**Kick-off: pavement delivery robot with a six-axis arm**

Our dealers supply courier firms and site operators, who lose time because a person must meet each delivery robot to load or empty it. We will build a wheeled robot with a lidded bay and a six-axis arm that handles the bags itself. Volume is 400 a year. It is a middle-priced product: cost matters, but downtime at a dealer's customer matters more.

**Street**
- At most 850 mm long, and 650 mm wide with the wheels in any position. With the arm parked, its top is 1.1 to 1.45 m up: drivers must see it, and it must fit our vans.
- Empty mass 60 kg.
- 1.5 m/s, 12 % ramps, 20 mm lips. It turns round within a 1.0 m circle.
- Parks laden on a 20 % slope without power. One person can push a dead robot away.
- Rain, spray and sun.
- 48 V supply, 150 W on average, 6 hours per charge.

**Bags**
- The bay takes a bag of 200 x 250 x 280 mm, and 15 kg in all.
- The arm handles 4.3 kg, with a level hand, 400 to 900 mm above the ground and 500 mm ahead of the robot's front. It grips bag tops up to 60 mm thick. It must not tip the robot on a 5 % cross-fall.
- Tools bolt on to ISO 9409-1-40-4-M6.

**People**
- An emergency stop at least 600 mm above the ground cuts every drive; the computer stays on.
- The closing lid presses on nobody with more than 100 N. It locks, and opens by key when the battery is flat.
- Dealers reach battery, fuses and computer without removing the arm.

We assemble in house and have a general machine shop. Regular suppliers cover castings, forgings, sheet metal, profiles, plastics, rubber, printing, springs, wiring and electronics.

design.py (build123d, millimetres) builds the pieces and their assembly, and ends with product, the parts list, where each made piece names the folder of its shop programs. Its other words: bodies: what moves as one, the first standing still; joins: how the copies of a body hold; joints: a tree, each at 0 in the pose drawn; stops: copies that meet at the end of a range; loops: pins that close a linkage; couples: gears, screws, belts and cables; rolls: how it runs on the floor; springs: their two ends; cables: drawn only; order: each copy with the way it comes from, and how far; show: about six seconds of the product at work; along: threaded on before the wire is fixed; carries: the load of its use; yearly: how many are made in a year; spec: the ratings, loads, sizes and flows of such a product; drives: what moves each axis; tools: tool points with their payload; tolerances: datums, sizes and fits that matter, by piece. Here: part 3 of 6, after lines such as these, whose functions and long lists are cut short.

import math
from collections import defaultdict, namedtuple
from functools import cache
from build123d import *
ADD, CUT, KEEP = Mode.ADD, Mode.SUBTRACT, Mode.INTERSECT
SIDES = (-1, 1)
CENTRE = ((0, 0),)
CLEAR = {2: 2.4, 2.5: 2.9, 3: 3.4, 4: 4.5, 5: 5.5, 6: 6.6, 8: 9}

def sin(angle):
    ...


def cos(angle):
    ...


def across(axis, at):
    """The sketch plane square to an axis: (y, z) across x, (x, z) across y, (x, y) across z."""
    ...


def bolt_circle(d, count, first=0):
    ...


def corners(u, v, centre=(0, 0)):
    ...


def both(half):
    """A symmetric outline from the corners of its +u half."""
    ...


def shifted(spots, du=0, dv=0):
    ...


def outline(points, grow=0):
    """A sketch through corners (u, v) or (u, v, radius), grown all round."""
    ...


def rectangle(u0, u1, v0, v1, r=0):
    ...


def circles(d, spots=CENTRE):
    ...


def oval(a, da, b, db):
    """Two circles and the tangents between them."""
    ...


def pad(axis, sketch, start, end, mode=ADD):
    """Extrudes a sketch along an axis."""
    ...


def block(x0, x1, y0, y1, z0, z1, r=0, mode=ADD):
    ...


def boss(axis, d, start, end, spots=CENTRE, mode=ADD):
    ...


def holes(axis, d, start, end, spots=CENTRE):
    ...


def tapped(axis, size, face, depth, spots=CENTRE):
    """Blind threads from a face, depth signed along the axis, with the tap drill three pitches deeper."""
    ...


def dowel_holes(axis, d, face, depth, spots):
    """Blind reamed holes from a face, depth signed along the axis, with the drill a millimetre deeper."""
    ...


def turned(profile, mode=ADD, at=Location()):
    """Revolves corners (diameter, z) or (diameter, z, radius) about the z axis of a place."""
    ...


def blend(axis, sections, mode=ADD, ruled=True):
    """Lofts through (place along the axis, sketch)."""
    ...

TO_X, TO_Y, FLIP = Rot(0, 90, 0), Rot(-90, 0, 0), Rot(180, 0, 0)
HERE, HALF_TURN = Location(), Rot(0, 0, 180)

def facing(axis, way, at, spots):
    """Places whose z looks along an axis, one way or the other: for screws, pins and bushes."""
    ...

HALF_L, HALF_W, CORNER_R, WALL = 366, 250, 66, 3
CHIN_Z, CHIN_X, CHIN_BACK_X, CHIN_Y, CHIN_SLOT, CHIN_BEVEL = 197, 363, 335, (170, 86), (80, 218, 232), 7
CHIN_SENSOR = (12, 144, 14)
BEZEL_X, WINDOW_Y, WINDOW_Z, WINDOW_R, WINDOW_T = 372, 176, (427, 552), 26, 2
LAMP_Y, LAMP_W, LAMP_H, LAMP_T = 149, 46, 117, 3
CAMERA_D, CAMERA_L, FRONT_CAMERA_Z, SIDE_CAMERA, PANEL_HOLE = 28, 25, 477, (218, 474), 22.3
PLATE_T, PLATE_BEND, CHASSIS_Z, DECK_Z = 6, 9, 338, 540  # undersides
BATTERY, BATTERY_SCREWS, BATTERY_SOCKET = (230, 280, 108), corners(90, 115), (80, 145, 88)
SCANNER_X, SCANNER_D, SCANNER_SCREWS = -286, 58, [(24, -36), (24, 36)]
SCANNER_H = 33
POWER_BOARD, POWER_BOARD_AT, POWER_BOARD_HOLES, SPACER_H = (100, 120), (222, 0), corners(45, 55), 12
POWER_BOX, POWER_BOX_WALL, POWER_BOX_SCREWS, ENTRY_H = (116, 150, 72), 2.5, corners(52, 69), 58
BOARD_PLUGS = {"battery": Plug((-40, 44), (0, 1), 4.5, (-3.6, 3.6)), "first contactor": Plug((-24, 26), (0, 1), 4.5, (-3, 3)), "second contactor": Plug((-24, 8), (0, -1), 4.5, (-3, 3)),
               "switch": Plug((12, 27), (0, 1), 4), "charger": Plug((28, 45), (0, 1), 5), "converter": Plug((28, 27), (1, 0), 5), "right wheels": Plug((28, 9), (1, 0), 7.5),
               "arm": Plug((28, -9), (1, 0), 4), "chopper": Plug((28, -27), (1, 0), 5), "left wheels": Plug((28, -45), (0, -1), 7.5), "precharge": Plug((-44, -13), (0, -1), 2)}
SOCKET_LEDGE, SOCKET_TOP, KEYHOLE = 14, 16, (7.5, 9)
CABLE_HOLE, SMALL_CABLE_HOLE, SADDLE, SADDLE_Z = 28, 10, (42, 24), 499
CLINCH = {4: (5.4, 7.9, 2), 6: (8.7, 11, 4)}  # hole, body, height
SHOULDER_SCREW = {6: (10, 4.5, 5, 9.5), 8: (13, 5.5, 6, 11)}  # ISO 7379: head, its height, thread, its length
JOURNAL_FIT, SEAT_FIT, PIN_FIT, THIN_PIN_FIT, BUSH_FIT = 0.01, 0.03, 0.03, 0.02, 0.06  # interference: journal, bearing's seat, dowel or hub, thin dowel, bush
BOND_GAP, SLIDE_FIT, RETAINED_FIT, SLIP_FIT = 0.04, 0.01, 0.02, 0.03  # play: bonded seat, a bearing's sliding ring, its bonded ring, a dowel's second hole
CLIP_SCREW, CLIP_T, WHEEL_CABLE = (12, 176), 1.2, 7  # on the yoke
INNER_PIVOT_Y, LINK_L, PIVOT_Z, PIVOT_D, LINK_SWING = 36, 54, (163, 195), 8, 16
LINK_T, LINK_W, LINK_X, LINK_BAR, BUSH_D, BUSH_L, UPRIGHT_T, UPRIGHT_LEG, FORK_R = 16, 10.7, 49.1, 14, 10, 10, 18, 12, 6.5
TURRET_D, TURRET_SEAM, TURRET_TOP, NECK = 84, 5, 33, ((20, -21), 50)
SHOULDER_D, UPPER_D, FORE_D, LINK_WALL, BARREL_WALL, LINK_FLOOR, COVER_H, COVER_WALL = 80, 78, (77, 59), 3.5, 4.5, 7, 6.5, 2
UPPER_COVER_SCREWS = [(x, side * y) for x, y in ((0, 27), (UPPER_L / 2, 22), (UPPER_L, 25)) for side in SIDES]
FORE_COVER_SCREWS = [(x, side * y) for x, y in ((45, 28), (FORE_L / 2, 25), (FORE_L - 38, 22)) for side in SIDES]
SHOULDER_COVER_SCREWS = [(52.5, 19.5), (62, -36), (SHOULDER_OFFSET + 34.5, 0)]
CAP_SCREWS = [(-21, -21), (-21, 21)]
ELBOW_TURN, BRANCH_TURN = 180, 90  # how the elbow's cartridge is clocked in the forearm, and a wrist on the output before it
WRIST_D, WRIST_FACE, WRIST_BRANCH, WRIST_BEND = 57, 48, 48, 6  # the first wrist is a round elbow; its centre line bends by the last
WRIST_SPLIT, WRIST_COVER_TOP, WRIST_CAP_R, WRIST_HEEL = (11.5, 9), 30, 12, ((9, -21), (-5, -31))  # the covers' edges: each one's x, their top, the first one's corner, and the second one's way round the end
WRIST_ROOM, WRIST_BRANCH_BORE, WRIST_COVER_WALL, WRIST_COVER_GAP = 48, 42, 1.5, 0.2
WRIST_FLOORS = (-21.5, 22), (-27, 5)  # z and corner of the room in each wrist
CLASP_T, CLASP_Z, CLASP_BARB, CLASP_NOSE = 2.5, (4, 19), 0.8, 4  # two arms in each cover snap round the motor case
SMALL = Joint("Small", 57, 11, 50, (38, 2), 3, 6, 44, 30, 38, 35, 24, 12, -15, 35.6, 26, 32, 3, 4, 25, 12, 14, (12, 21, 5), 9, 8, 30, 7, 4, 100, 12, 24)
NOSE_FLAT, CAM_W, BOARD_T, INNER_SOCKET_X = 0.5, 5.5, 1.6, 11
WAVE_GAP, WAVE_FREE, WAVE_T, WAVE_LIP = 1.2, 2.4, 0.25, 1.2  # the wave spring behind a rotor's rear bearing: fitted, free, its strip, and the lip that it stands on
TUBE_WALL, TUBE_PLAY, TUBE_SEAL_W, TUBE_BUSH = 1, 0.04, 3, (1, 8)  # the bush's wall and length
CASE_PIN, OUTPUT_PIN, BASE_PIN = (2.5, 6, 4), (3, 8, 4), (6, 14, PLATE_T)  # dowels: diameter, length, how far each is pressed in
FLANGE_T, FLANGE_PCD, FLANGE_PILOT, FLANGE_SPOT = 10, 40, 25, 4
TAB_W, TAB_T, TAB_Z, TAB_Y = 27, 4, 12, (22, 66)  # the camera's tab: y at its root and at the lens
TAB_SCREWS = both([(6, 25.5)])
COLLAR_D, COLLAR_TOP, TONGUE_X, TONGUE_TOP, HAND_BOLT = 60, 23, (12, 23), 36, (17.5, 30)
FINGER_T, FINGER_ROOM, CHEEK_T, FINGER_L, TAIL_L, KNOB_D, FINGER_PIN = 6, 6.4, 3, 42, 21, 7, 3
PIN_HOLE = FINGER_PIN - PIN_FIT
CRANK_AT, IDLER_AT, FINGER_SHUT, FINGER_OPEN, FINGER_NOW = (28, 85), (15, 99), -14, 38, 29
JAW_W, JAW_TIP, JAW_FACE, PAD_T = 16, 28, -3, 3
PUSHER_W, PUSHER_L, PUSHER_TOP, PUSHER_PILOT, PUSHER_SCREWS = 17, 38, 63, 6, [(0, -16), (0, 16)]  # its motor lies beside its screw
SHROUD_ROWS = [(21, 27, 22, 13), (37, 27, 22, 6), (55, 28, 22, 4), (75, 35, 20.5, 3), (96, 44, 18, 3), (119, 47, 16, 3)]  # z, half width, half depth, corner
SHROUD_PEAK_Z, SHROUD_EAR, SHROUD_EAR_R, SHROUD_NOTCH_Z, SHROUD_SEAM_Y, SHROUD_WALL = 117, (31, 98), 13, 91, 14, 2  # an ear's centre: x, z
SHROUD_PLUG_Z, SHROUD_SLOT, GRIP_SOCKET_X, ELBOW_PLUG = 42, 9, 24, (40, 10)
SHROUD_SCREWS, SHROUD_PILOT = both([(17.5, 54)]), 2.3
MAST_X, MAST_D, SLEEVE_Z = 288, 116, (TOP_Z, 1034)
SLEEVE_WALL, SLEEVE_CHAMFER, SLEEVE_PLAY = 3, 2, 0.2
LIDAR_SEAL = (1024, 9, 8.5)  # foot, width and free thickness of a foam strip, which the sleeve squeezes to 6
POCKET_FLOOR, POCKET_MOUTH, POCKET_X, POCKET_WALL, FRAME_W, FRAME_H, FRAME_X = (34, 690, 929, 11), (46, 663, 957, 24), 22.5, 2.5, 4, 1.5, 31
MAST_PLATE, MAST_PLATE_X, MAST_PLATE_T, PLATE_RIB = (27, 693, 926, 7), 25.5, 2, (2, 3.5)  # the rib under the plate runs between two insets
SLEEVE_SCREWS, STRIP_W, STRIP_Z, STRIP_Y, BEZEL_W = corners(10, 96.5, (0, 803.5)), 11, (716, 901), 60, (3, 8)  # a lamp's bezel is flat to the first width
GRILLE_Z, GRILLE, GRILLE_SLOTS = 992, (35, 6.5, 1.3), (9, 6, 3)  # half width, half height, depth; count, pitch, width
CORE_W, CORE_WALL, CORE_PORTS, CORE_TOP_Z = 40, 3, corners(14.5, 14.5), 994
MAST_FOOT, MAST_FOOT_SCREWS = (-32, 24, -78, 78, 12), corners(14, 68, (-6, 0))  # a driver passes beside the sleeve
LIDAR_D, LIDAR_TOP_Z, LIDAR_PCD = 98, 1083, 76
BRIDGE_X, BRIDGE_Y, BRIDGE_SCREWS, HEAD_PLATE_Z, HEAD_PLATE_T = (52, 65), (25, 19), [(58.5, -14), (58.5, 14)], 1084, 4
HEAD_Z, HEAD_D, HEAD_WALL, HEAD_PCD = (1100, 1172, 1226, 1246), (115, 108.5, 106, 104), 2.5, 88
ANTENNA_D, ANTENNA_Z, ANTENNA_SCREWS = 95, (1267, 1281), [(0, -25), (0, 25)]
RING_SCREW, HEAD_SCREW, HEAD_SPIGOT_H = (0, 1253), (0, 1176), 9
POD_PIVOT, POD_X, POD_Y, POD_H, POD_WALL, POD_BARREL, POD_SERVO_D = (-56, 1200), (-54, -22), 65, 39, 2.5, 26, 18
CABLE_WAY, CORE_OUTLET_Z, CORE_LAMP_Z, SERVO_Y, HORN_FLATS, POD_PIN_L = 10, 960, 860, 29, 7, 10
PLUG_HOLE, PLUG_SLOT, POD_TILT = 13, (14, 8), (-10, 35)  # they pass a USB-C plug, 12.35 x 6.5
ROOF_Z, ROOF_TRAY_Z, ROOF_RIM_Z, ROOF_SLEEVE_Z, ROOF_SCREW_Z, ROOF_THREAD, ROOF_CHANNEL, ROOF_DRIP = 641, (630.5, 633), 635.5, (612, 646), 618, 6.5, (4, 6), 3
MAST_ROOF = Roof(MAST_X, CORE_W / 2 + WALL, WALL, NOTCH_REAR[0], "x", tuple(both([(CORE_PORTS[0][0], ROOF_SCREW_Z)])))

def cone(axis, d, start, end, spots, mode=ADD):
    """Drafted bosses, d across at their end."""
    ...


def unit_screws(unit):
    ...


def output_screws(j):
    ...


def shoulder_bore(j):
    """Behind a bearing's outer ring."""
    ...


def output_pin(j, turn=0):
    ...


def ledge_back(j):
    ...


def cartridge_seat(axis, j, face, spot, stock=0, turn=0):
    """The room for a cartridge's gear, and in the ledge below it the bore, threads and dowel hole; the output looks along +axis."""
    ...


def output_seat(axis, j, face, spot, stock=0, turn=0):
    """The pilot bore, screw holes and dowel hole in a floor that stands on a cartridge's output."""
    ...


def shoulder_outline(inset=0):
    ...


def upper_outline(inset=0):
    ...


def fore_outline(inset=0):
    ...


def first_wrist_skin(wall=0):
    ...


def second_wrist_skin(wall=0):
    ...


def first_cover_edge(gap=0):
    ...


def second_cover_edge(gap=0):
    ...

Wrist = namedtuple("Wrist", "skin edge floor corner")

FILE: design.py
FIRST_WRIST, SECOND_WRIST = Wrist(first_wrist_skin, first_cover_edge, *WRIST_FLOORS[0]), Wrist(second_wrist_skin, second_cover_edge, *WRIST_FLOORS[1])
WRIST_LEDGE_Z = WRIST_FACE + ledge_back(SMALL)


@cache
def make_wrist(kind, stock=0):
    """z along the joint that it holds; the branch toward -x stands on the joint before."""
    face, half = -WRIST_BRANCH, WRIST_ROOM / 2
    with BuildPart() as room:
        pad("z", rectangle(-half, 60, -half, half, half), kind.floor - 1, WRIST_LEDGE_Z)
        pad("x", rectangle(0.5 - half, half - 0.5, kind.floor, 60, kind.corner), -60, 60, KEEP)
    with BuildPart() as wrist:
        add(kind.skin())
        block(face - stock, 40, -40, 40, -40, WRIST_FACE + stock, mode=KEEP)
        pad("y", kind.edge(), -40, 40, CUT)
        boss("z", WRIST_D - 2 * (WRIST_COVER_WALL + WRIST_COVER_GAP), WRIST_LEDGE_Z, WRIST_COVER_TOP + 1)
        add(room.part, mode=CUT)
        holes("x", WRIST_BRANCH_BORE, face + LINK_FLOOR, 0)
        cartridge_seat("z", SMALL, WRIST_FACE, (0, 0), stock)
        output_seat("x", SMALL, face, (0, 0), stock, BRANCH_TURN)
    return wrist.part


@cache
def make_wrist_cover(kind):
    r = SMALL.seat / 2
    tip = r - CLASP_BARB
    x = -math.sqrt(r ** 2 - tip ** 2)
    arm = [(WRIST_D, r + 0.1), (-1, r + 0.1), (x, tip), (x - 0.5, tip), (x - CLASP_NOSE, r + 0.6), (x - CLASP_NOSE, r + CLASP_T - 0.5), (WRIST_D, r + CLASP_T + 1.5)]
    with BuildPart() as clasp:
        for side in SIDES:
            pad("z", outline([(u, side * v) for u, v in arm]), *CLASP_Z)
        add(kind.skin(WRIST_COVER_WALL / 2), mode=KEEP)
    with BuildPart() as cover:
        add(kind.skin())
        pad("y", kind.edge(WRIST_COVER_GAP), -40, 40, KEEP)
        add(kind.skin(WRIST_COVER_WALL), mode=CUT)
        add(clasp.part)
    return cover.part


@cache
def cover_skin(shape, screws, wall=0):
    """A link's side cover, standing on z = 0, with a well for each screw."""
    with BuildPart() as skin:
        blend("z", [(0, shape(0.3 + wall)), (2.5 - 0.2 * wall, shape(0.6 + wall)), (5.2 - 0.7 * wall, shape(2 + 0.7 * wall)), (COVER_H - wall, shape(5 + 0.2 * wall))])
        cone("z", 5 + 1.6 * wall, COVER_H + 1, COVER_WALL - wall, screws, CUT)
    return skin.part


def link_cover(shape, screws):
    with BuildPart() as cover:
        add(cover_skin(shape, tuple(screws)))
        add(cover_skin(shape, tuple(screws), COVER_WALL), mode=CUT)
        holes("z", CLEAR[2.5], 0, COVER_H, screws)
    return cover.part


@cache
def make_upper_cover():
    return link_cover(upper_outline, UPPER_COVER_SCREWS)


@cache
def make_fore_cover():
    return link_cover(fore_outline, FORE_COVER_SCREWS)


@cache
def make_shoulder_cover():
    return link_cover(shoulder_outline, SHOULDER_COVER_SCREWS)


@cache
def turret_cap_skin(wall=0):
    with BuildPart() as skin:
        turned([(0, TURRET_SEAM), (TURRET_D - 2 * wall, TURRET_SEAM), (TURRET_D - 2 - 2 * wall, TURRET_TOP - wall, 13 - wall), (0, TURRET_TOP - wall)])
        cone("z", 5 + 1.6 * wall, TURRET_TOP + 1, TURRET_SEAM + COVER_WALL - wall, CAP_SCREWS, CUT)
    return skin.part


@cache
def make_turret_cap():
    with BuildPart() as cap:
        add(turret_cap_skin())
        add(turret_cap_skin(COVER_WALL), mode=CUT)
        holes("z", CLEAR[2.5], TURRET_SEAM, TURRET_TOP, CAP_SCREWS)
    return cap.part


# ---------------------------------------------------------------- hand
FLANGE_BOLTS, FLANGE_PIN = bolt_circle(FLANGE_PCD, 4, 45), [(-FLANGE_PCD / 2, 0)]


@cache
def make_tool_flange():
    with BuildPart() as flange:  # holes and pilot of ISO 9409-1-40-4-M6, the pilot only 3 deep
        turned([(SMALL.pilot + 0.6, -FLANGE_T), (SMALL.ring_d - 2, -FLANGE_T), (SMALL.ring_d, -FLANGE_T + 1), (SMALL.ring_d, -0.5), (SMALL.ring_d - 1, 0), (FLANGE_PILOT + 1, 0), (FLANGE_PILOT, -0.5),
                (FLANGE_PILOT, -3), (SMALL.pilot, -3), (SMALL.pilot, -FLANGE_T + 0.3)])
        holes("z", 6, -FLANGE_T, 0, FLANGE_BOLTS)
        holes("z", 6 - PIN_FIT, -FLANGE_T, 0, FLANGE_PIN)
        holes("z", CLEAR[3], -FLANGE_T, 0, output_screws(SMALL))
        holes("z", 6, -5.5, 0, output_screws(SMALL))
        holes("z", OUTPUT_PIN[0] + SLIP_FIT, -FLANGE_T, 0, output_pin(SMALL))
        holes("z", FLANGE_SPOT, -FLANGE_SPOT, 0, output_pin(SMALL))
    return flange.part


WRIST_CAMERA_SCREWS, LENS_HOLE = [(-9, 0), (9, 0)], 10.4


@cache
def make_camera_bracket():
    root, lens = TAB_Y
    with BuildPart() as bracket:
        block(-TAB_W / 2, TAB_W / 2, root, lens, TAB_Z, TAB_Z + TAB_T)
        boss("z", TAB_W, TAB_Z, TAB_Z + TAB_T, [(0, lens)])
        holes("z", LENS_HOLE, TAB_Z, TAB_Z + TAB_T, [(0, lens)])
        holes("z", CLEAR[2.5], TAB_Z, TAB_Z + TAB_T, shifted(WRIST_CAMERA_SCREWS, 0, lens) + TAB_SCREWS)
    return bracket.part


SOCKET_X, SOCKET_Z, SOCKET_FLANGE, SOCKET_TIP, COLLAR_SEAT, COLLAR_ROOM = 28.5, 10, 17, 9, 16, 15
SOCKET_SCREWS, SPIGOT_END, PILOT_DEPTH = corners(6, 6), -2.3, 4
HAND_SEAL, SEAL_RECESS = (15, 2), 0.85  # an O-ring in a recess of the spigot's end, squeezed by 22 % against the tool flange


@cache
def make_hand_collar():
    spigot, recess, floor = FLANGE_PILOT - 0.03, HAND_SEAL[0] + 2 * HAND_SEAL[1], SPIGOT_END + SEAL_RECESS
    with BuildPart() as collar:
        turned([(0, COLLAR_TOP), (COLLAR_D, COLLAR_TOP), (COLLAR_D, 0.5), (COLLAR_D - 1, 0), (spigot, 0),
                (spigot, SPIGOT_END + 0.5), (spigot - 1, SPIGOT_END), (recess, SPIGOT_END), (recess, floor), (SMALL.pilot, floor), (SMALL.pilot, COLLAR_ROOM), (0, COLLAR_ROOM)])
        dowel_holes("z", PUSHER_PILOT, COLLAR_TOP, -PILOT_DEPTH, CENTRE)  # blind, so that no rain reaches the cable way
        for side in SIDES:
            block(side * TONGUE_X[0], side * TONGUE_X[1], -FINGER_ROOM / 2, FINGER_ROOM / 2, COLLAR_TOP, TONGUE_TOP)
            holes("y", CLEAR[3], -5, 5, [(side * HAND_BOLT[0], HAND_BOLT[1])])
        holes("z", CLEAR[6], 0, COLLAR_TOP, FLANGE_BOLTS)
        holes("z", 10.5, COLLAR_SEAT, COLLAR_TOP, FLANGE_BOLTS)
        holes("z", 6.1, 0, 8, FLANGE_PIN)
        holes("z", CLEAR[3], 0, COLLAR_TOP, PUSHER_SCREWS)
        holes("z", 6, 0, COLLAR_SEAT, PUSHER_SCREWS)
        holes("x", 8, 0, COLLAR_D, [(0, SOCKET_Z)])
        block(SOCKET_X, COLLAR_D, -COLLAR_D, COLLAR_D, 0, COLLAR_TOP, mode=CUT)
        tapped("x", 2, SOCKET_X, -4, shifted(SOCKET_SCREWS, 0, SOCKET_Z))
        block(-COLLAR_D, COLLAR_D, TAB_Y[0], COLLAR_D, TAB_Z, COLLAR_TOP, mode=CUT)  # the camera tab's seat
        tapped("z", 2.5, TAB_Z, -6, TAB_SCREWS)
    return collar.part


@cache
def make_cheek():
    foot, window = COLLAR_TOP, PUSHER_W / 2 + 1
    with BuildPart() as cheek:
        pad("y", outline(both([(window, PUSHER_TOP + 2, 2), (window, foot), (TONGUE_X[1], foot), (TONGUE_X[1], 58), (CRANK_AT[0] + 7, CRANK_AT[1] + 1, 8), (IDLER_AT[0] + 4, IDLER_AT[1] + 6, 5)])), 0, CHEEK_T)
        holes("y", CLEAR[3], 0, CHEEK_T, both([HAND_BOLT]) + SHROUD_SCREWS)
        holes("y", PIN_HOLE, 0, CHEEK_T, both([CRANK_AT, IDLER_AT]))
    return cheek.part


FINGER_MID = (FINGER_SHUT + FINGER_OPEN) / 2
KNOB_AT = (-TAIL_L * cos(FINGER_MID), -TAIL_L * sin(FINGER_MID))


def knob_height(angle):
    return CRANK_AT[1] + TAIL_L * sin(angle - FINGER_MID)


@cache
def make_finger_link():
    """From its pivot up along z."""
    with BuildPart() as link:
        pad("y", rectangle(-4, 4, -4, FINGER_L + 4, 4), -FINGER_T / 2, FINGER_T / 2)
        holes("y", FINGER_PIN + 0.05, -FINGER_T, FINGER_T, [(0, 0), (0, FINGER_L)])
    return link.part


@cache
def make_finger_crank():
    with BuildPart() as crank:
        pad("y", rectangle(-4, 4, -4, FINGER_L + 4, 4), -FINGER_T / 2, FINGER_T / 2)
        pad("y", oval((0, 0), 10, KNOB_AT, 2.6), -FINGER_T / 2, FINGER_T / 2)
        boss("y", KNOB_D, -FINGER_T / 2, FINGER_T / 2, [KNOB_AT])
        holes("y", FINGER_PIN + 0.05, -FINGER_T, FINGER_T, [(0, 0), (0, FINGER_L)])
    return crank.part


CROSSHEAD_FOOT = -KNOB_D / 2 - 9


@cache
def make_crosshead():
    slot = KNOB_D / 2 + 0.05
    with BuildPart() as head:
        pad("y", outline(both([(4, CROSSHEAD_FOOT), (9.5, -slot - 3), (9.5, -slot), (2.8, -slot, 1.6), (2.8, slot, 1.6), (9.5, slot), (9.5, slot + 3)])), -FINGER_T / 2, FINGER_T / 2)
        tapped("z", 3, CROSSHEAD_FOOT, 6.5)
    return head.part


JAW_PINS = [(0, 0), (CRANK_AT[0] - IDLER_AT[0], CRANK_AT[1] - IDLER_AT[1])]
JAW_SLOT_TOP = 6


def jaw_outline():
    u, v = JAW_PINS[1]
    return outline([(JAW_FACE, -5, 2), (u - 2, v - 5, 3), (u + 5.5, v - 5, 4), (u + 5.5, v + 7, 4), (8, 10, 6), (7, JAW_TIP, 2), (JAW_FACE, JAW_TIP)])


@cache
def make_jaw():
    """About the pin of its inner link; it grips toward -x."""
    with BuildPart() as jaw:
        pad("y", jaw_outline(), -JAW_W / 2, JAW_W / 2)
        block(-10, 30, -FINGER_ROOM / 2, FINGER_ROOM / 2, -30, JAW_SLOT_TOP, mode=CUT)
        holes("y", PIN_HOLE, -JAW_W, JAW_W, JAW_PINS)
    return jaw.part


@cache
def make_jaw_pad():
    with BuildPart() as rubber:
        pad("x", rectangle(-JAW_W / 2, JAW_W / 2, JAW_SLOT_TOP + 2, JAW_TIP, 1), JAW_FACE - PAD_T, JAW_FACE)
    return rubber.part


@cache
def make_grip_actuator():
    with BuildPart() as case:
        block(-PUSHER_W / 2, PUSHER_W / 2, -PUSHER_L / 2, PUSHER_L / 2, COLLAR_TOP, PUSHER_TOP, 3)
        boss("z", PUSHER_PILOT - 0.05, COLLAR_TOP - 3, COLLAR_TOP)
        boss("x", 6.2, 0, GRIP_SOCKET_X, [(0, SHROUD_PLUG_Z)])  # its socket lies behind the shroud's slot
        holes("x", 5, GRIP_SOCKET_X - 6, GRIP_SOCKET_X, [(0, SHROUD_PLUG_Z)])
        holes("z", 3, COLLAR_TOP, COLLAR_TOP + 7, PUSHER_SCREWS)
        holes("z", 5.06, PUSHER_TOP - 4, PUSHER_TOP)
        holes("z", 9.06, PUSHER_TOP - 4 - 5 - knob_height(FINGER_OPEN) + knob_height(FINGER_SHUT), PUSHER_TOP - 4)
    return case.part


@cache
def make_grip_rod():
    top, nut = knob_height(FINGER_NOW) + CROSSHEAD_FOOT, PUSHER_TOP - 4 - knob_height(FINGER_OPEN) + knob_height(FINGER_NOW)
    with BuildPart() as rod:
        turned([(0, nut - 5), (9, nut - 5), (9, nut), (5, nut), (5, top), (3, top), (3, top + 5), (0, top + 5)])
    return rod.part


CHEEK_FACE = FINGER_ROOM / 2 + CHEEK_T


@cache
def shroud_skin(wall=0):
    with BuildPart() as skin:
        blend("z", [(z, rectangle(wall - a, a - wall, wall - b, b - wall, r - 0.75 * wall)) for z, a, b, r in SHROUD_ROWS], ruled=False)
    return skin.part


def shroud_edge():
    """Seen from the front: an arch between two round ears."""
    (x, z), r, rise = SHROUD_EAR, SHROUD_EAR_R, SHROUD_PEAK_Z - SHROUD_EAR_R - SHROUD_EAR[1]
    turn = 2 * math.degrees(math.atan2(rise, x))
    u, v = x + r * sin(turn), z + r * cos(turn)
    with BuildSketch() as edge:
        with BuildLine():
            ThreePointArc((-u, v), (0, SHROUD_PEAK_Z), (u, v))
            RadiusArc((u, v), (x + r, z), r)
            Polyline((x + r, z), (x + r, COLLAR_TOP), (-x - r, COLLAR_TOP), (-x - r, z))
            RadiusArc((-x - r, z), (-u, v), r)
        make_face()
    return edge.sketch


def shroud_wall(start, end):
    """Between two places across it; its flat sides end under the fingers."""
    add(shroud_skin())
    pad("y", shroud_edge(), start, end, KEEP)
    add(shroud_skin(SHROUD_WALL), mode=CUT)
    depth = {z: b - SHROUD_WALL + 0.3 for z, _, b, _ in SHROUD_ROWS if z > SHROUD_NOTCH_Z}
    pad("x", outline(both([(max(depth.values()), SHROUD_NOTCH_Z), *((b, z) for z, b in depth.items())])), -60, 60, CUT)


def shroud_bosses(d, side):
    with BuildPart() as bosses:
        boss("y", d, side * CHEEK_FACE, side * COLLAR_D / 2, SHROUD_SCREWS)
        add(shroud_skin(SHROUD_WALL / 2), mode=KEEP)
    return bosses.part


@cache
def make_front_shroud():
    """The front with both sides. The plug's slot is open down to the collar, so that rain runs out."""
    with BuildPart() as shroud:
        shroud_wall(-COLLAR_D, SHROUD_SEAM_Y)
        pad("x", rectangle(-SHROUD_SLOT / 2, SHROUD_SLOT / 2, 0, SHROUD_PLUG_Z + SHROUD_SLOT / 2, SHROUD_SLOT), 0, COLLAR_D, CUT)
        add(shroud_bosses(6.5, -1))
        holes("y", SHROUD_PILOT, -CHEEK_FACE, -CHEEK_FACE - 10, SHROUD_SCREWS)
    return shroud.part


@cache
def make_back_shroud():
    with BuildPart() as shroud:
        shroud_wall(SHROUD_SEAM_Y, COLLAR_D)
        add(shroud_bosses(9.5, 1))
        holes("y", 6.2, CHEEK_FACE + SHROUD_WALL, COLLAR_D, SHROUD_SCREWS)  # wells for the screws' heads
        holes("y", CLEAR[3], 0, COLLAR_D, SHROUD_SCREWS)
    return shroud.part


@cache
def make_grip_plug():
    (x, y), on = ELBOW_PLUG, [(0, SHROUD_PLUG_Z)]
    with BuildPart() as plug:
        boss("x", 5, GRIP_SOCKET_X - 5, GRIP_SOCKET_X, on)
        boss("x", 6.5, GRIP_SOCKET_X, x, on)
        boss("x", 9, x - 8, x + 5, on)
        boss("y", 7, 0, y, [(x, SHROUD_PLUG_Z)])
    return plug.part


@cache
def make_wrist_camera():
    """Its face on z = 0, looking along +z."""
    with BuildPart() as camera:
        turned([(0, -18), (12, -18), (26, -9), (26, 0), (10, 0), (10, 15), (0, 15)])
        holes("z", 2.5, -7, 0, WRIST_CAMERA_SCREWS)
    return camera.part


@cache
def make_hand_plug():
    """An M8 panel plug, its square flange on z = 0."""
    half = SOCKET_FLANGE / 2
    with BuildPart() as plug:
        turned([(0, -8), (7.9, -8), (7.9, 2), (12, 2), (12, 4), (10, 5), (10, SOCKET_TIP), (0, SOCKET_TIP)])
        block(-half, half, -half, half, 0, 2, 2)
        holes("z", CLEAR[2], 0, 2, SOCKET_SCREWS)
    return plug.part


@cache
def make_hand_seal():
    bore, cord = HAND_SEAL
    with BuildPart() as ring:
        Torus((bore + cord) / 2, cord / 2)
    return ring.part


# ---------------------------------------------------------------- mast, about its own axis; pocket and plate are built toward +x
def strip_outline(grow=0):
    return rectangle(-STRIP_W / 2 - grow, STRIP_W / 2 + grow, STRIP_Z[0] - grow, STRIP_Z[1] + grow, STRIP_W)


def pocket_outline(size, grow=0):
    half, foot, top, r = size
    return rectangle(-half - grow, half + grow, foot - grow, top + grow, r + grow)


def grille_outline(grow=0):
    wide, high, _ = GRILLE
    return rectangle(-wide - grow, wide + grow, GRILLE_Z - high - grow, GRILLE_Z + high + grow, wide)


def pocket_window():
    return pocket_outline(POCKET_MOUTH, 0.6 * POCKET_WALL + SLEEVE_PLAY)


def bridge_notch():
    return rectangle(-BRIDGE_Y[0] - 2, BRIDGE_Y[0] + 2, CORE_TOP_Z - 8, SLEEVE_Z[1] + 8, 6)


@cache
def make_mast_sleeve():
    """A seamless tube; the frames of its two pockets hold it."""
    (foot, top), bore = SLEEVE_Z, MAST_D - 2 * SLEEVE_WALL
    with BuildPart() as sleeve:
        turned([(bore, foot), (MAST_D, foot), (MAST_D, top - SLEEVE_CHAMFER), (MAST_D - 2 * SLEEVE_CHAMFER, top), (bore, top)])
        pad("x", pocket_window(), -MAST_D, MAST_D, CUT)
        pad("y", strip_outline(0.1), -MAST_D, MAST_D, CUT)
        pad("x", grille_outline(0.1), -MAST_D, 0, CUT)
        pad("x", bridge_notch(), 0, MAST_D, CUT)
    return sleeve.part


def pocket_hollow(wall=0):
    """It slopes from a flat floor to a mouth that follows the round of the frame, level at its top and foot."""
    floor = (across("x", POCKET_X - wall) * pocket_outline(POCKET_FLOOR, 0.4 * wall)).face()
    with BuildPart() as outside:
        pad("x", pocket_outline(POCKET_MOUTH, 0.6 * wall), 1, MAST_D)
        pad("z", HALF_TURN * circles(MAST_D + 2 * (FRAME_H + 0.3 - 0.6 * wall)), *SLEEVE_Z, CUT)
    mouth = outside.faces().filter_by(GeomType.CYLINDER).sort_by(SortBy.AREA)[-1]
    return Solid.make_loft([face.outer_wire() for face in (floor, mouth, outside.faces().sort_by(Axis.X)[-1])], ruled=True)


@cache
def make_mast_pocket():
    with BuildPart() as pocket:
        pad("x", pocket_outline(POCKET_MOUTH, FRAME_W), FRAME_X, MAST_D)
        pad("z", HALF_TURN * circles(MAST_D), *SLEEVE_Z, CUT)
        add(pocket_hollow(POCKET_WALL))
        pad("z", HALF_TURN * circles(MAST_D + 2 * FRAME_H), *SLEEVE_Z, KEEP)
        add(pocket_hollow(), mode=CUT)
        pad("x", pocket_outline(MAST_PLATE, -PLATE_RIB[0]) - pocket_outline(MAST_PLATE, -PLATE_RIB[1]), POCKET_X, MAST_PLATE_X)
        boss("x", 8, POCKET_X, MAST_PLATE_X, SLEEVE_SCREWS)
        holes("x", CLEAR[4], 0, MAST_D, SLEEVE_SCREWS)
    return pocket.part


@cache
def make_mast_grille():
    (_, high, depth), (count, pitch, slot) = GRILLE, GRILLE_SLOTS
    with BuildPart() as grille:
        pad("x", grille_outline(), -MAST_D, 0)
        boss("z", MAST_D - 2 * depth, *SLEEVE_Z, mode=KEEP)
        holes("z", MAST_D - 2 * SLEEVE_WALL, *SLEEVE_Z)
        for k in range(count):
            y = (k - (count - 1) / 2) * pitch
            pad("x", rectangle(y - slot / 2, y + slot / 2, GRILLE_Z - high + 2, GRILLE_Z + 2, slot), -MAST_D, 0, CUT)
    return grille.part


@cache
def make_lamp_bezel():  # the swell ends in a low step, since a printed edge can't run out to nothing
    flat, edge = BEZEL_W
    with BuildPart() as bezel:
        blend("y", [(MAST_D / 2 - 5, rectangle(-22, 22, STRIP_Z[0] - 40, STRIP_Z[1] + 40, 22)), (STRIP_Y, strip_outline(flat))])
        pad("y", strip_outline(edge) - strip_outline(0.1), 0, MAST_D, KEEP)
        holes("z", MAST_D, *SLEEVE_Z)
    return bezel.part


@cache
def make_mast_plate():
    with BuildPart() as plate:
        pad("x", pocket_outline(MAST_PLATE), MAST_PLATE_X, MAST_PLATE_X + MAST_PLATE_T)
        holes("x", CLEAR[4], 0, MAST_D, SLEEVE_SCREWS)
    return plate.part


@cache
def make_mast_lens():
    with BuildPart() as lens:
        pad("y", strip_outline(), STRIP_Y - 0.5 - LAMP_T, STRIP_Y - 0.5)
    return lens.part


CORE_FOOT_Z = DECK_Z + 2 * PLATE_T


def core_bore():
    """The hollow of the extrusion, which leaves metal round a screw port in each corner."""
    a, b = CORE_W / 2 - CORE_WALL, CORE_PORTS[-1][0] - 5.5
    return both([(b, -a), (b, -b - 2), (b + 2, -b), (a, -b), (a, b), (b + 2, b), (b, b + 2), (b, a)])


@cache
def make_mast_core():
    with BuildPart() as core:
        block(-CORE_W / 2, CORE_W / 2, -CORE_W / 2, CORE_W / 2, CORE_FOOT_Z, CORE_TOP_Z)
        pad("z", outline(core_bore()), CORE_FOOT_Z, CORE_TOP_Z, CUT)
        tapped("z", 5, CORE_FOOT_Z, 13, CORE_PORTS)
        tapped("z", 5, CORE_TOP_Z, -13, CORE_PORTS)
        for side in SIDES:
            tapped("x", 4, side * CORE_W / 2, -side * 6, SLEEVE_SCREWS)
        tapped("x", 3, CORE_W / 2, -ROOF_THREAD, MAST_ROOF.screws)
        holes("x", 14, -CORE_W, CORE_W, [(0, CORE_OUTLET_Z)])
        holes("y", SMALL_CABLE_HOLE, -CORE_W, CORE_W, [(0, CORE_LAMP_Z)])
    return core.part


def countersunk(spots, face, way):
    holes("z", CLEAR[5], face, face + way * PLATE_T, spots)
    for spot in spots:
        turned([(0, 0), (11.2, 0), (0, way * 5.6)], CUT, Pos(*spot, face))


@cache
def make_mast_foot():
    with BuildPart() as foot:
        pad("z", rectangle(*MAST_FOOT), DECK_Z + PLATE_T, CORE_FOOT_Z)
        holes("z", 22, DECK_Z, CORE_FOOT_Z)
        holes("z", CLEAR[6], DECK_Z, CORE_FOOT_Z, MAST_FOOT_SCREWS)
        countersunk(CORE_PORTS, DECK_Z + PLATE_T, 1)
    return foot.part


def bridge_outline():
    (x0, x1), (y0, y1) = BRIDGE_X, BRIDGE_Y
    return [(x0, -y0), (x1 - 7, -y0), (x1, -y1), (x1, y1), (x1 - 7, y0), (x0, y0)]


@cache
def make_lidar_seal():
    """Pared to half its thickness behind the bridge."""
    _, width, thickness = LIDAR_SEAL
    with BuildPart() as seal:
        pad("z", circles(LIDAR_D + 2 * thickness) - circles(LIDAR_D) - outline(bridge_outline(), -1.2), 0, width)
    return seal.part


def tabbed_disc(d, z0, z1):
    boss("z", d, z0, z1)
    pad("z", outline([(30, -BRIDGE_Y[0]), *bridge_outline()[1:-1], (30, BRIDGE_Y[0])]), z0, z1)
    holes("z", CLEAR[5], z0, z1, BRIDGE_SCREWS)


LIDAR_Z, LIDAR_SCREWS = CORE_TOP_Z + PLATE_T, bolt_circle(LIDAR_PCD, 3, 60)


@cache
def make_lidar_plate():
    with BuildPart() as plate:
        tabbed_disc(LIDAR_D + 2, CORE_TOP_Z, LIDAR_Z)
        holes("z", 16, CORE_TOP_Z, LIDAR_Z)
        pad("z", rectangle(38, BRIDGE_X[1] - 3.5, -CABLE_WAY / 2, CABLE_WAY / 2, 3), CORE_TOP_Z, LIDAR_Z, CUT)
        holes("z", CLEAR[4], CORE_TOP_Z, LIDAR_Z, LIDAR_SCREWS)
        countersunk(CORE_PORTS, LIDAR_Z, -1)
    return plate.part

@cache
def make_head_bridge():
    with BuildPart() as bridge:
        pad("z", outline(bridge_outline()), LIDAR_Z, HEAD_PLATE_Z)
        block(BRIDGE_X[0] - 1, BRIDGE_X[0] + 8, -CABLE_WAY / 2, CABLE_WAY / 2, LIDAR_Z, HEAD_PLATE_Z, mode=CUT)  # cable way
        tapped("z", 5, LIDAR_Z, 12, BRIDGE_SCREWS)
        tapped("z", 5, HEAD_PLATE_Z, -12, BRIDGE_SCREWS)
    return bridge.part


HEAD_SCREWS, HEAD_RING_Z = bolt_circle(HEAD_PCD, 3, 60), HEAD_PLATE_Z + HEAD_PLATE_T
RING_WAY = Pos(50, 0, HEAD_RING_Z) * Rot(0, -32, 0)  # a slanted hole for the head's cables


@cache
def make_head_plate():
    with BuildPart() as plate:
        tabbed_disc(LIDAR_D + 5, HEAD_PLATE_Z, HEAD_RING_Z)
        pad("z", rectangle(42, BRIDGE_X[1] - 6, -CABLE_WAY / 2, CABLE_WAY / 2, 3), HEAD_PLATE_Z, HEAD_RING_Z, CUT)
        holes("z", CLEAR[3], HEAD_PLATE_Z, HEAD_RING_Z, HEAD_SCREWS)
        for spot in HEAD_SCREWS:
            turned([(0, 0), (6.72, 0), (0, 3.36)], CUT, Pos(*spot, HEAD_PLATE_Z))
    return plate.part


@cache
def make_head_ring():
    top, spigot = HEAD_Z[0], HEAD_D[0] - 2 * HEAD_WALL - 0.6
    with BuildPart() as ring:
        turned([(78, HEAD_RING_Z), (LIDAR_D + 5, HEAD_RING_Z), (LIDAR_D + 6, HEAD_RING_Z + 6), (HEAD_D[0] - 1, top - 2), (HEAD_D[0] - 1, top), (spigot, top), (spigot, top + 3.5), (spigot - 1, top + 4), (100, top + 4), (78, top - 2)])
        tapped("z", 3, HEAD_RING_Z, 7, HEAD_SCREWS)
        turned([(0, -5), (PLUG_HOLE, -5), (PLUG_HOLE, 25), (0, 25)], CUT, RING_WAY)
    return ring.part


@cache
def head_cone_skin(wall=0):
    (z0, z1), (d0, d1) = HEAD_Z[:2], HEAD_D[:2]
    spigot = d1 - 2 * HEAD_WALL - 1.4
    with BuildPart() as skin:
        turned([(0, z0), (d0 - 2 * wall, z0), (d1 - 2 * wall, z1 - 1 - wall), (d1 - 2 - 1.6 * wall, z1 - wall), (spigot - 2 * wall, z1 - wall), (spigot - 0.4 - 2 * wall, z1 + HEAD_SPIGOT_H - wall), (0, z1 + HEAD_SPIGOT_H - wall)])
    return skin.part


@cache
def make_head_cone(drilled=True):
    with BuildPart() as cone_shell:
        add(head_cone_skin())
        add(head_cone_skin(HEAD_WALL), mode=CUT)
        holes("z", 80, HEAD_Z[1], HEAD_Z[1] + HEAD_SPIGOT_H)
        if drilled:
            holes("x", SHROUD_PILOT, -60, -45, [HEAD_SCREW])
    return cone_shell.part


@cache
def head_top_skin(wall=0):
    (z1, z2, z3), (d1, d2, d3) = HEAD_Z[1:], HEAD_D[1:]
    with BuildPart() as skin:
        turned([(0, z1), (d1 - 1 - 2 * wall, z1), (d2 - 2 * wall, z2 - 0.8), (d3 + 0.6 - 2 * wall, z2), (d3 - 2 * wall, z3 - 2 - 0.4 * wall), (d3 - 4 - wall, z3 - wall), (0, z3 - wall)])
    return skin.part


POD_CABLE, ANTENNA_HOLE = (0, POD_PIVOT[1]), 20


@cache
def make_head_top(drilled=True):
    with BuildPart() as top:
        add(head_top_skin())
        add(head_top_skin(HEAD_WALL), mode=CUT)
        if drilled:
            holes("z", ANTENNA_HOLE, HEAD_Z[2], HEAD_Z[3])
            holes("x", CLEAR[3], -60, -45, [HEAD_SCREW])
        holes("z", CLEAR[4], HEAD_Z[2], HEAD_Z[3], ANTENNA_SCREWS)
        holes("x", PLUG_HOLE, -60, 0, [POD_CABLE])
    return top.part


@cache
def make_antenna_ring():
    with BuildPart() as ring:
        turned([(ANTENNA_D - 6, HEAD_Z[3]), (ANTENNA_D, HEAD_Z[3]), (ANTENNA_D, ANTENNA_Z[0]), (ANTENNA_D - 6, ANTENNA_Z[0])])
        holes("x", CLEAR[3], -ANTENNA_D, 0, [RING_SCREW])
    return ring.part


@cache
def make_antenna():
    foot, (seam, top) = HEAD_Z[3], ANTENNA_Z
    with BuildPart() as antenna:
        turned([(0, foot), (ANTENNA_D - 6.4, foot), (ANTENNA_D - 6.4, seam), (ANTENNA_D, seam), (ANTENNA_D - 1, top, 6), (0, top)])
        holes("z", 4, foot, foot + 9, ANTENNA_SCREWS)
        holes("x", 3, -ANTENNA_D / 2, 10 - ANTENNA_D / 2, [RING_SCREW])
    return antenna.part


@cache
def make_antenna_hood():
    side = lambda wall: outline([(40, 1186 + 1.6 * wall), (52, 1190 + 1.6 * wall), (84 - wall, 1228 + 0.4 * wall, 4), (84 - wall, 1266 - wall, 4), (40, 1271 - wall)])
    with BuildPart() as hood:
        pad("y", side(0), -11, 11)
        pad("y", side(2), -9, 9, CUT)
        add(head_top_skin(), mode=CUT)
        holes("z", HEAD_D[1] - 1, 1100, HEAD_Z[1] + 1)
        holes("z", ANTENNA_D + 0.2, HEAD_Z[2], 1300)
    return hood.part


POD_EAR_Y, EAR_INSIDE = POD_Y - 8, POD_Y - 4


@cache
def make_pod_bracket():
    x, z = POD_PIVOT
    with BuildPart() as bracket:
        boss("y", POD_BARREL, -POD_EAR_Y + 0.5, POD_EAR_Y - 0.5, [POD_PIVOT])
        pad("y", outline([(x, z - POD_BARREL / 2 + 1), (x + 6, z - 18), (x + 24, z - 18), (x + 24, z + 12), (x, z + 12)]), -26, 26)
        add(head_top_skin(), mode=CUT)
        holes("y", POD_SERVO_D + 0.1, SERVO_Y, POD_EAR_Y, [POD_PIVOT])
        holes("y", 12, 0, SERVO_Y, [POD_PIVOT])
        holes("y", 4.2, -POD_EAR_Y, -30, [POD_PIVOT])
        holes("y", 6.2, -POD_EAR_Y, POD_PIN_L - POD_Y - 0.2, [POD_PIVOT])
        holes("x", PLUG_HOLE, x, 0, [POD_CABLE])
        fan = [(x + 1, z + PLUG_SLOT[1] / 2 + 1), *((x - 16, z - 16 * math.tan(math.radians(tilt)) + side * (PLUG_SLOT[1] / 2 + 1)) for tilt, side in zip(POD_TILT, (1, -1))), (x + 1, z - PLUG_SLOT[1] / 2 - 1)]
        pad("y", outline(fan), -PLUG_SLOT[0] / 2 - 0.5, PLUG_SLOT[0] / 2 + 0.5, CUT)  # the camera's plug swings in here
    return bracket.part


@cache
def pod_skin(wall=0):
    """About its pivot, looking toward -x."""
    section = lambda inset: rectangle(-POD_Y + inset, POD_Y - inset, -POD_H / 2 + inset, POD_H / 2 - inset, POD_H / 2 - 4 - inset)
    with BuildPart() as skin:
        blend("x", [(POD_X[0] + wall, section(4.5 + 0.4 * wall)), (POD_X[0] + 4 + 0.4 * wall, section(1 + wall)), (16, section(wall))])
    return skin.part


def pod_limits():
    return outline([(POD_X[0] - 5, -30), (POD_X[1], -30), (POD_X[1], -POD_H / 2 + 4), (13, -11, 11), (13, 11, 11), (POD_X[1], POD_H / 2 - 4), (POD_X[1], 30), (POD_X[0] - 5, 30)])


POD_STRAP_X, POD_BOSSES = POD_X[0] + POD_WALL + 25, [(-51, 0), (51, 0)]


@cache
def make_pod():
    with BuildPart() as pod:
        add(pod_skin())
        add(pod_skin(POD_WALL), mode=CUT)
        pad("y", pod_limits(), -80, 80, KEEP)
        pad("x", rectangle(-44, 44, -11, 11, 11), POD_X[0] - 1, POD_X[0] + 4, CUT)
        cone("x", 6.5, POD_X[0] + 2, POD_STRAP_X, POD_BOSSES)
        holes("x", 2.3, POD_STRAP_X, POD_X[0] + POD_WALL, POD_BOSSES)
        for side in SIDES:
            boss("y", 13, side * EAR_INSIDE, side * POD_Y)
        boss("y", 15, POD_EAR_Y + 1, POD_Y - 1)  # takes the servo's flats
        block(-10, 10, POD_EAR_Y, EAR_INSIDE, -HORN_FLATS / 2 - 0.1, HORN_FLATS / 2 + 0.1, mode=CUT)
        holes("y", 6.2, -80, 80)
    return pod.part


DEPTH_CAMERA_SCREWS = [(-22.5, 0), (22.5, 0)]


@cache
def make_camera_strap():
    with BuildPart() as strap:
        pad("x", rectangle(-56, 56, -9, 9, 3), POD_STRAP_X, POD_STRAP_X + 1.5)
        holes("x", CLEAR[3], POD_STRAP_X, POD_STRAP_X + 2, POD_BOSSES + DEPTH_CAMERA_SCREWS)
        pad("x", rectangle(-PLUG_SLOT[0] / 2, PLUG_SLOT[0] / 2, -PLUG_SLOT[1] / 2, PLUG_SLOT[1] / 2, 2), POD_STRAP_X, POD_STRAP_X + 2, CUT)
    return strap.part


@cache
def make_depth_camera():
    with BuildPart() as camera:
        pad("x", rectangle(-45, 45, -12.5, 12.5, 12.5), POD_STRAP_X - 25, POD_STRAP_X)
        pad("x", rectangle(-43.5, 43.5, -10.5, 10.5, 10.5), POD_X[0] + 0.5, POD_STRAP_X - 25)
        holes("x", 3, POD_STRAP_X - 6, POD_STRAP_X, DEPTH_CAMERA_SCREWS)
    return camera.part


@cache
def make_tilt_servo():
    with BuildPart() as case:
        boss("y", POD_SERVO_D, SERVO_Y, POD_EAR_Y - 0.5)
        holes("y", 9.05, POD_EAR_Y - 12, POD_EAR_Y)
        holes("y", 12.1, POD_EAR_Y - 12, POD_EAR_Y - 8)
    return case.part


@cache
def make_tilt_servo_output():
    with BuildPart() as horn:
        boss("y", 12, POD_EAR_Y - 11.95, POD_EAR_Y - 8.05)
        boss("y", 9, POD_EAR_Y - 9, EAR_INSIDE)
        holes("y", 5, EAR_INSIDE - 10, EAR_INSIDE)
        for side in SIDES:
            block(-5, 5, POD_EAR_Y + 0.5, EAR_INSIDE, side * HORN_FLATS / 2, side * 5, mode=CUT)
    return horn.part


@cache
def make_lidar():
    top = LIDAR_TOP_Z
    with BuildPart() as lidar:
        turned([(0, LIDAR_Z), (LIDAR_D, LIDAR_Z), (LIDAR_D, 1036), (LIDAR_D - 1.5, 1037), (LIDAR_D - 1.5, top - 4), (LIDAR_D, top - 3), (LIDAR_D, top), (0, top)])
        holes("z", 4, LIDAR_Z, LIDAR_Z + 9, LIDAR_SCREWS)
    return lidar.part


# ---------------------------------------------------------------- bought parts
@cache
def washer(bore, outside, thickness):
    with BuildPart() as ring:
        boss("z", outside, 0, thickness)
        holes("z", bore, 0, thickness)
    return ring.part


@cache
def make_wave_spring(j):
    """Three waves, their crests drawn a little into the bearing that they press on."""
    rise = WAVE_GAP + 0.2 - WAVE_T
    with BuildPart() as spring:
        for start in range(0, 360, 60):
            heights = [(a, rise * (1 - cos(3 * a)) / 2) for a in range(start, start + 61, 10)]
            loft([(Rot(0, 0, a) * (Plane.XZ * rectangle(5, j.bearing[1], z, z + WAVE_T))).face() for a, z in heights])
        pad("z", circles(j.bearing[1] - 0.3) - circles(shoulder_bore(j) - 1), -1, WAVE_FREE, KEEP)
    return spring.part


def make_tube_seal(j):
    return washer(j.tube_d - 0.3, j.bearing[0] + 0.2, TUBE_SEAL_W)


def make_tube_bush(j):
    return washer(j.tube_d + 0.04, j.tube_d + 2 * TUBE_BUSH[0] + PIN_FIT, TUBE_BUSH[1])


@cache
def bearing_ring(size, outer):
    """The row of balls is a ridge in the outer ring, which runs in the groove of the inner one."""
    bore, outside, width = size
    race, ball = bore + (outside - bore) * 0.32 + 0.06 * outer, (outside - bore) * 0.08
    seat = outside if outer else bore
    with BuildPart() as ring:
        turned([(seat, 0), (seat, width), (race, width), (race, width / 2 + ball), (race - 2 * ball, width / 2), (race, width / 2 - ball), (race, 0)])
    return ring.part


def hexagon(flats):
    with BuildSketch() as sketch:
        RegularPolygon(flats / 2, 6, major_radius=False)
    return sketch.sketch


@cache
def screw(standard, d, length):
    """Its origin is the middle of the face that bears on the work."""
    tip = [(d, -length + 0.12 * d), (0.76 * d, -length), (0, -length)]
    if standard == "ISO4762":
        head, top = {2: 3.8, 2.5: 4.5, 3: 5.5, 4: 7, 5: 8.5, 6: 10, 8: 13}[d], d
        profile = [(0, top), (0.9 * head, top), (head, 0.9 * top), (head, 0), (d, 0), *tip]
    elif standard == "ISO7380":
        head, top = {3: 5.7, 4: 7.6, 5: 9.5, 6: 10.5}[d], 0.55 * d
        profile = [(0, top), (0.42 * head, top), (0.9 * head, 0.4 * top), (head, 0.15 * top), (head, 0), (d, 0), *tip]
    elif standard == "ISO10642":
        top, profile = 0, [(0, 0), (2.24 * d, 0), (d, -0.62 * d), *tip]
    elif standard == "ISO4026":
        top, profile = 0, [(0, 0), (d, 0), *tip]
    else:
        top, profile = 0.83 * d, [(0, 0.83 * d), (1.25 * d, 0.83 * d), (1.9 * d, 0.48 * d), (1.9 * d, 0), (d, 0), (d, -length + 0.8 * d), (0.2 * d, -length), (0, -length)]
    with BuildPart() as bolt:
        turned(profile)
        pad("z", hexagon((0.5 if standard == "ISO4026" else 0.62) * d), top - 0.4 * d, top, CUT)
    return bolt.part


@cache
def shoulder_screw(d, grip):
    """Its head on z = 0."""
    head, high, thread, length = SHOULDER_SCREW[d]
    with BuildPart() as pin:
        turned([(0, high), (head - 1, high), (head, high - 0.5), (head, 0), (d - 0.02, 0), (d - 0.02, -grip + 0.3), (d - 0.6, -grip), (thread, -grip), (thread, -grip - length), (0, -grip - length)])
        pad("z", hexagon(d / 2), high / 3, high, CUT)
    return pin.part


@cache
def nut(d, flats, height):
    with BuildPart() as body:
        pad("z", hexagon(flats), 0, height)
        holes("z", d, 0, height)
    return body.part


@cache
def clinch_nut(size):
    shank, outside, height = CLINCH[size]
    with BuildPart() as body:
        turned([(size, -0.9), (shank, -0.9), (shank, 0), (outside, 0), (outside, height), (size, height)])
    return body.part


@cache
def dowel(d, length):
    with BuildPart() as pin:
        turned([(0, 0), (0.8 * d, 0), (d, 0.1 * d), (d, length - 0.1 * d), (0.8 * d, length), (0, length)])
    return pin.part


@cache
def make_bush():
    """Its flange on z = 0, the sleeve below."""
    with BuildPart() as bush:
        turned([(PIVOT_D + 0.04, 1), (15, 1), (15, 0), (BUSH_D + BUSH_FIT, 0), (BUSH_D + BUSH_FIT, -BUSH_L), (PIVOT_D + 0.04, -BUSH_L)])
    return bush.part


def grommet(hole, wall, length, over=0.3):
    """Its flange on z = 0, the sleeve below, a little larger than its hole."""
    with BuildPart() as sleeve:
        turned([(hole - 2 * wall, 1.5), (hole + 3, 1.5), (hole + 3, 0), (hole + over, 0), (hole + over, -length), (hole - 2 * wall, -length)])
    return sleeve.part


@cache
def hexagon_spacer(d, flats, height, stud):
    with BuildPart() as spacer:
        pad("z", hexagon(flats), 0, height)
        boss("z", d, -stud, 0)
        holes("z", d, height - 7, height)
    return spacer.part


@cache
def make_cable_clip():
    """About its screw, the loop toward -x."""
    loop = [(-CLIP_SCREW[0], WHEEL_CABLE / 2 + CLIP_T)]
    with BuildPart() as clip:
        block(-CLIP_SCREW[0], 5, -5, 5, 0, 2 * CLIP_T)
        boss("y", WHEEL_CABLE + 2 * CLIP_T, -5, 5, loop)
        holes("y", WHEEL_CABLE, -5, 5, loop)
        holes("z", CLEAR[4], 0, 2 * CLIP_T)
    return clip.part


@cache
def make_saddle():
    w, h = SADDLE
    with BuildPart() as saddle:
        block(-w / 2 - 4, w / 2 + 4, -10, 10, 0, 2, 2)
        pad("y", rectangle(-w / 2 - 2, w / 2 + 2, 0, h + 4, 3), -3, 3)
        pad("y", rectangle(-w / 2, w / 2, 2, h + 2, 1.5), -3, 3, CUT)
        block(-0.5, 0.5, -3, 3, h, h + 4, mode=CUT)
    return saddle.part


def unit_sockets(unit):
    pitch = min(14, (unit.l - 22) / unit.sockets)
    return [((k - (unit.sockets - 1) / 2) * pitch, (unit.w - SOCKET_LEDGE) / 2) for k in range(unit.sockets)]


@cache
def cased_unit(unit, screws=None, hangs=False):
    """An electronic unit on a base with screw holes, with a row of keyed sockets on a ledge. One that hangs hooks over its loosened screws by keyholes."""
    l, w, h, screws = unit.l / 2, unit.w / 2, unit.h, screws or unit_screws(unit._replace(centre=(0, 0), turn=0))
    with BuildSketch() as sockets:
        with Locations(*unit_sockets(unit)):
            add(outline([(-3.8, -5), (3.8, -5), (3.8, 3), (1.8, 5), (-3.8, 5)]))
    with BuildPart() as case:
        block(-l, l, -w, w, 0, 3, 3)
        pad("x", outline([(-w, 3), (w, 3), (w, 10), (w - SOCKET_LEDGE, 10), (w - SOCKET_LEDGE, h, 3), (-w, h, 3)]), 10 - l, l - 10)
        pad("z", sockets.sketch, 10, SOCKET_TOP)
        if unit.fins:
            with BuildSketch() as grooves:
                with GridLocations((unit.l - 30) / unit.fins, 0, unit.fins, 1):
                    Rectangle(3, unit.w)
            pad("z", grooves.sketch, h - 6, h, CUT)
        holes("z", CLEAR[4], 0, 3, screws)
        for x, y in screws * hangs:
            block(x - CLEAR[4] / 2, x + CLEAR[4] / 2, y, y + KEYHOLE[1], 0, 3, mode=CUT)
            holes("z", KEYHOLE[0], 0, 3, [(x, y + KEYHOLE[1])])
    return case.part


@cache
def make_battery():
    (l, w, h), (x, y, z) = BATTERY, BATTERY_SOCKET
    with BuildPart() as pack:
        block(-l / 2, l / 2, -w / 2, w / 2, 0, h, 10)
        fillet(pack.edges().group_by(Axis.Z)[-1], 5)
        block(x - 20, x + 20, w / 2, y + 4, z - 20, z)  # keyed socket, behind the skirt
        holes("z", 6, 0, 12, BATTERY_SCREWS)
    return pack.part


@cache
def make_power_board():
    l, w = POWER_BOARD
    with BuildPart() as board:
        block(-l / 2, l / 2, -w / 2, w / 2, 0, BOARD_T, 3)
        holes("z", 3.2, 0, BOARD_T, POWER_BOARD_HOLES)
    return board.part


def plug_cores(plug):
    return [(plug.at[0] + offset, plug.at[1]) for offset in plug.cores]


@cache
def make_power_box():
    """Each cable leaves by a rubber membrane, drawn as a plain hole."""
    (l, w, h), wall = POWER_BOX, POWER_BOX_WALL
    with BuildPart() as box:
        block(-l / 2, l / 2, -w / 2, w / 2, 0, h, 6)
        block(wall - l / 2, l / 2 - wall, wall - w / 2, w / 2 - wall, wall, h, 6 - wall, CUT)
        block(3 - l / 2, l / 2 - 3, -w / 3, w / 3, 0, 0.8, 3, CUT)  # it stands on its rim and ends
        boss("z", 9, 0, h, POWER_BOX_SCREWS)
        holes("z", 3, h - 8, h, POWER_BOX_SCREWS)
        holes("z", CLEAR[3], 0, wall, POWER_BOARD_HOLES)
        for plug in BOARD_PLUGS.values():
            for x, y in plug_cores(plug):
                holes("x" if plug.way[0] else "y", plug.d, 0, sum(plug.way) * w, [(y if plug.way[0] else x, ENTRY_H)])
    return box.part


@cache
def make_power_box_lid():
    l, w, h = POWER_BOX
    with BuildPart() as lid:
        block(-l / 2, l / 2, -w / 2, w / 2, h, h + POWER_BOX_WALL, 6)
        holes("z", CLEAR[3], h, h + POWER_BOX_WALL, POWER_BOX_SCREWS)
    return lid.part


@cache
def make_chin_sensor():
    """On the back of its window."""
    (depth, w, h), z = CHIN_SENSOR, sum(CHIN_SLOT[1:]) / 2
    with BuildPart() as bar:
        pad("x", rectangle(-w / 2, w / 2, z - h / 2, z + h / 2, 2), -WINDOW_T - depth, -WINDOW_T)
    return bar.part


@cache
def make_scanner():
    with BuildPart() as scanner:
        turned([(0, 0), (SCANNER_D + 3, 0), (SCANNER_D + 3, 9), (SCANNER_D, 11), (SCANNER_D - 2, SCANNER_H, 3), (0, SCANNER_H)])
        pad("z", rectangle(18, 30, -42, 42, 6), 0, 3)
        holes("z", CLEAR[4], 0, 3, SCANNER_SCREWS)
        holes("z", SCANNER_D - 1, 0, 1)
    return scanner.part


@cache
def make_camera():
    """For a panel hole, its flange on z = 0, looking along +z."""
    with BuildPart() as camera:
        turned([(0, -CAMERA_L), (22, -CAMERA_L), (22, 0), (CAMERA_D, 0), (CAMERA_D, 1.5), (22, 1.5), (21, 0.5), (12, 1.3), (0, 1.5)])
    return camera.part


@cache
def led_bar(w, h):
    """On the back of a lens at z = 0."""
    with BuildPart() as bar:
        block(-w / 2, w / 2, -h / 2, h / 2, -2.5, 0, 1)
    return bar.part


@cache
def panel_fitting(head_d, head_h, depth):
    """A 22 mm button or socket, the panel's face on z = 0."""
    with BuildPart() as fitting:
        turned([(0, -depth), (22, -depth), (22, 0), (29, 0), (29, 3), (22, 3), (22, head_h / 2), (head_d, head_h / 2), (head_d, head_h, 1.5), (0, head_h)])
    return fitting.part


@cache
def make_speaker():
    with BuildPart() as speaker:
        pad("x", rectangle(-18, 18, -10, 10, 6), 0, 12)
    return speaker.part


# ---------------------------------------------------------------- layout: where each copy stands, what it moves with, and when it goes in
PLACES, BODIES, JOINS, ORDER = defaultdict(list), defaultdict(list, frame=[]), [], []
JOINTS, DRIVES, COUPLES, LOOPS, SPRINGS, STOPS, WHEELS = [], [], [], [], [], [], []
UP, DOWN = (0, 0, 1), (0, 0, -1)
SCREW_NAMES = {"ISO4762": "Cap screw M", "ISO7380": "Button screw M", "ISO10642": "Countersunk screw M", "ISO4026": "Set screw M", "TAPPING": "Tapping screw "}
SCREWS = {}


def spot(at, p=(0, 0, 0)):
    return [round(v, 4) for v in (at * Pos(p)).position]


def way(at, direction):
    return [round(b - a, 6) for a, b in zip(at.position, (at * Pos(direction)).position)]


def copies(piece, body, places, join=None):
    names = []
    for at in places if isinstance(places, list) else [places]:
        PLACES[piece].append(at)
        names.append(f"{piece}-{len(PLACES[piece])}")
        if join:
            JOINS.append([names[-1], *join])
    BODIES[body] += names
    return names


def step(steps, names, source=None, travel=60):
    steps.append({"put": names, "from": list(source), "travel": travel} if source else {"put": names})


def put(steps, piece, body, places, source=None, travel=60, join=None):
    names = copies(piece, body, places, join)
    step(steps, names, source, travel)
    return names[0]


def put_group(steps, name, inner, source, travel):
    ORDER.append({"group": name, "steps": inner})
    step(steps, ["@" + name], source, travel)


def screws(steps, standard, d, length, body, at, axis, sense, seat, spots, travel=None):
    """Screws whose heads bear at a height along an axis of a place, and look in that sense."""
    piece = f"{SCREW_NAMES[standard]}{d}x{length}"
    SCREWS[piece] = (standard, d, length)
    places = [at * p for p in facing(axis, sense, seat, spots)]
    return put(steps, piece, body, places, way(places[0], UP), travel or length + 8)


def hinge(name, on, moves, at, axis=UP, limits=None):
    JOINTS.append({"name": name, "type": "hinge", "on": on, "moves": moves, "at": spot(at), "axis": way(at, axis), **({"range": list(limits)} if limits else {})})


def drive(joint, fixed, moving, rated, peak, speed, brake=False):
    DRIVES.append({"joint": joint, "by": [fixed, moving], "rated": rated, "peak": peak, "speed": speed, "brake": brake})


def bearing(steps, size, at, shaft_body, housing_body, source, shaft=None, housing=None):
    """It is pressed on a shaft or into a housing, by that ring; the other ring slides in."""
    inner, = copies(f"Bearing {size} inner", shaft_body, at, shaft and (shaft, "press"))
    outer, = copies(f"Bearing {size} outer", housing_body, at, housing and (housing, "press"))
    step(steps, [inner, outer], source)
    return outer


def press_dowels(steps, pin, body, at, face, spots, into, sense=1):
    d, length, depth = pin
    places = [at * p for p in facing("z", sense, face - sense * depth, spots)]
    put(steps, f"Dowel {d:g}x{length}", body, places, way(places[0], UP), length + 8, (into, "press"))


def clinch_nuts(steps, sheet, sense, face, spots, at=HERE, size=6, axis="z"):
    places = [at * p for p in facing(axis, sense, face, spots)]
    put(steps, f"Clinch nut M{size}", "frame", places, way(places[0], UP), 10, (sheet, "press"))  # the sheet flows into the nut's groove


def panel_mounted(steps, piece, at):
    """From outside through a shell, with its nut behind."""
    put(steps, piece, "frame", at, way(at, UP), 40)
    put(steps, "Panel nut", "frame", at * Pos(0, 0, -WALL - 4), way(at, DOWN), 30)


def grommets(steps, piece, sheet, face, spots):
    put(steps, piece, "frame", facing("z", 1, face, spots), UP, 15, (sheet, "press"))  # its lower lip is not drawn


def pivot(steps, piece, grip, body, at, sense, travel=14):
    """A shoulder screw along x, with its lock nut."""
    head = at * facing("x", sense, sense * grip / 2, CENTRE)[0]
    put(steps, piece, body, head, way(head, UP), grip + 20)
    put(steps, "Lock nut M6", body, head * Pos(0, 0, -grip) * FLIP, way(head, DOWN), travel)
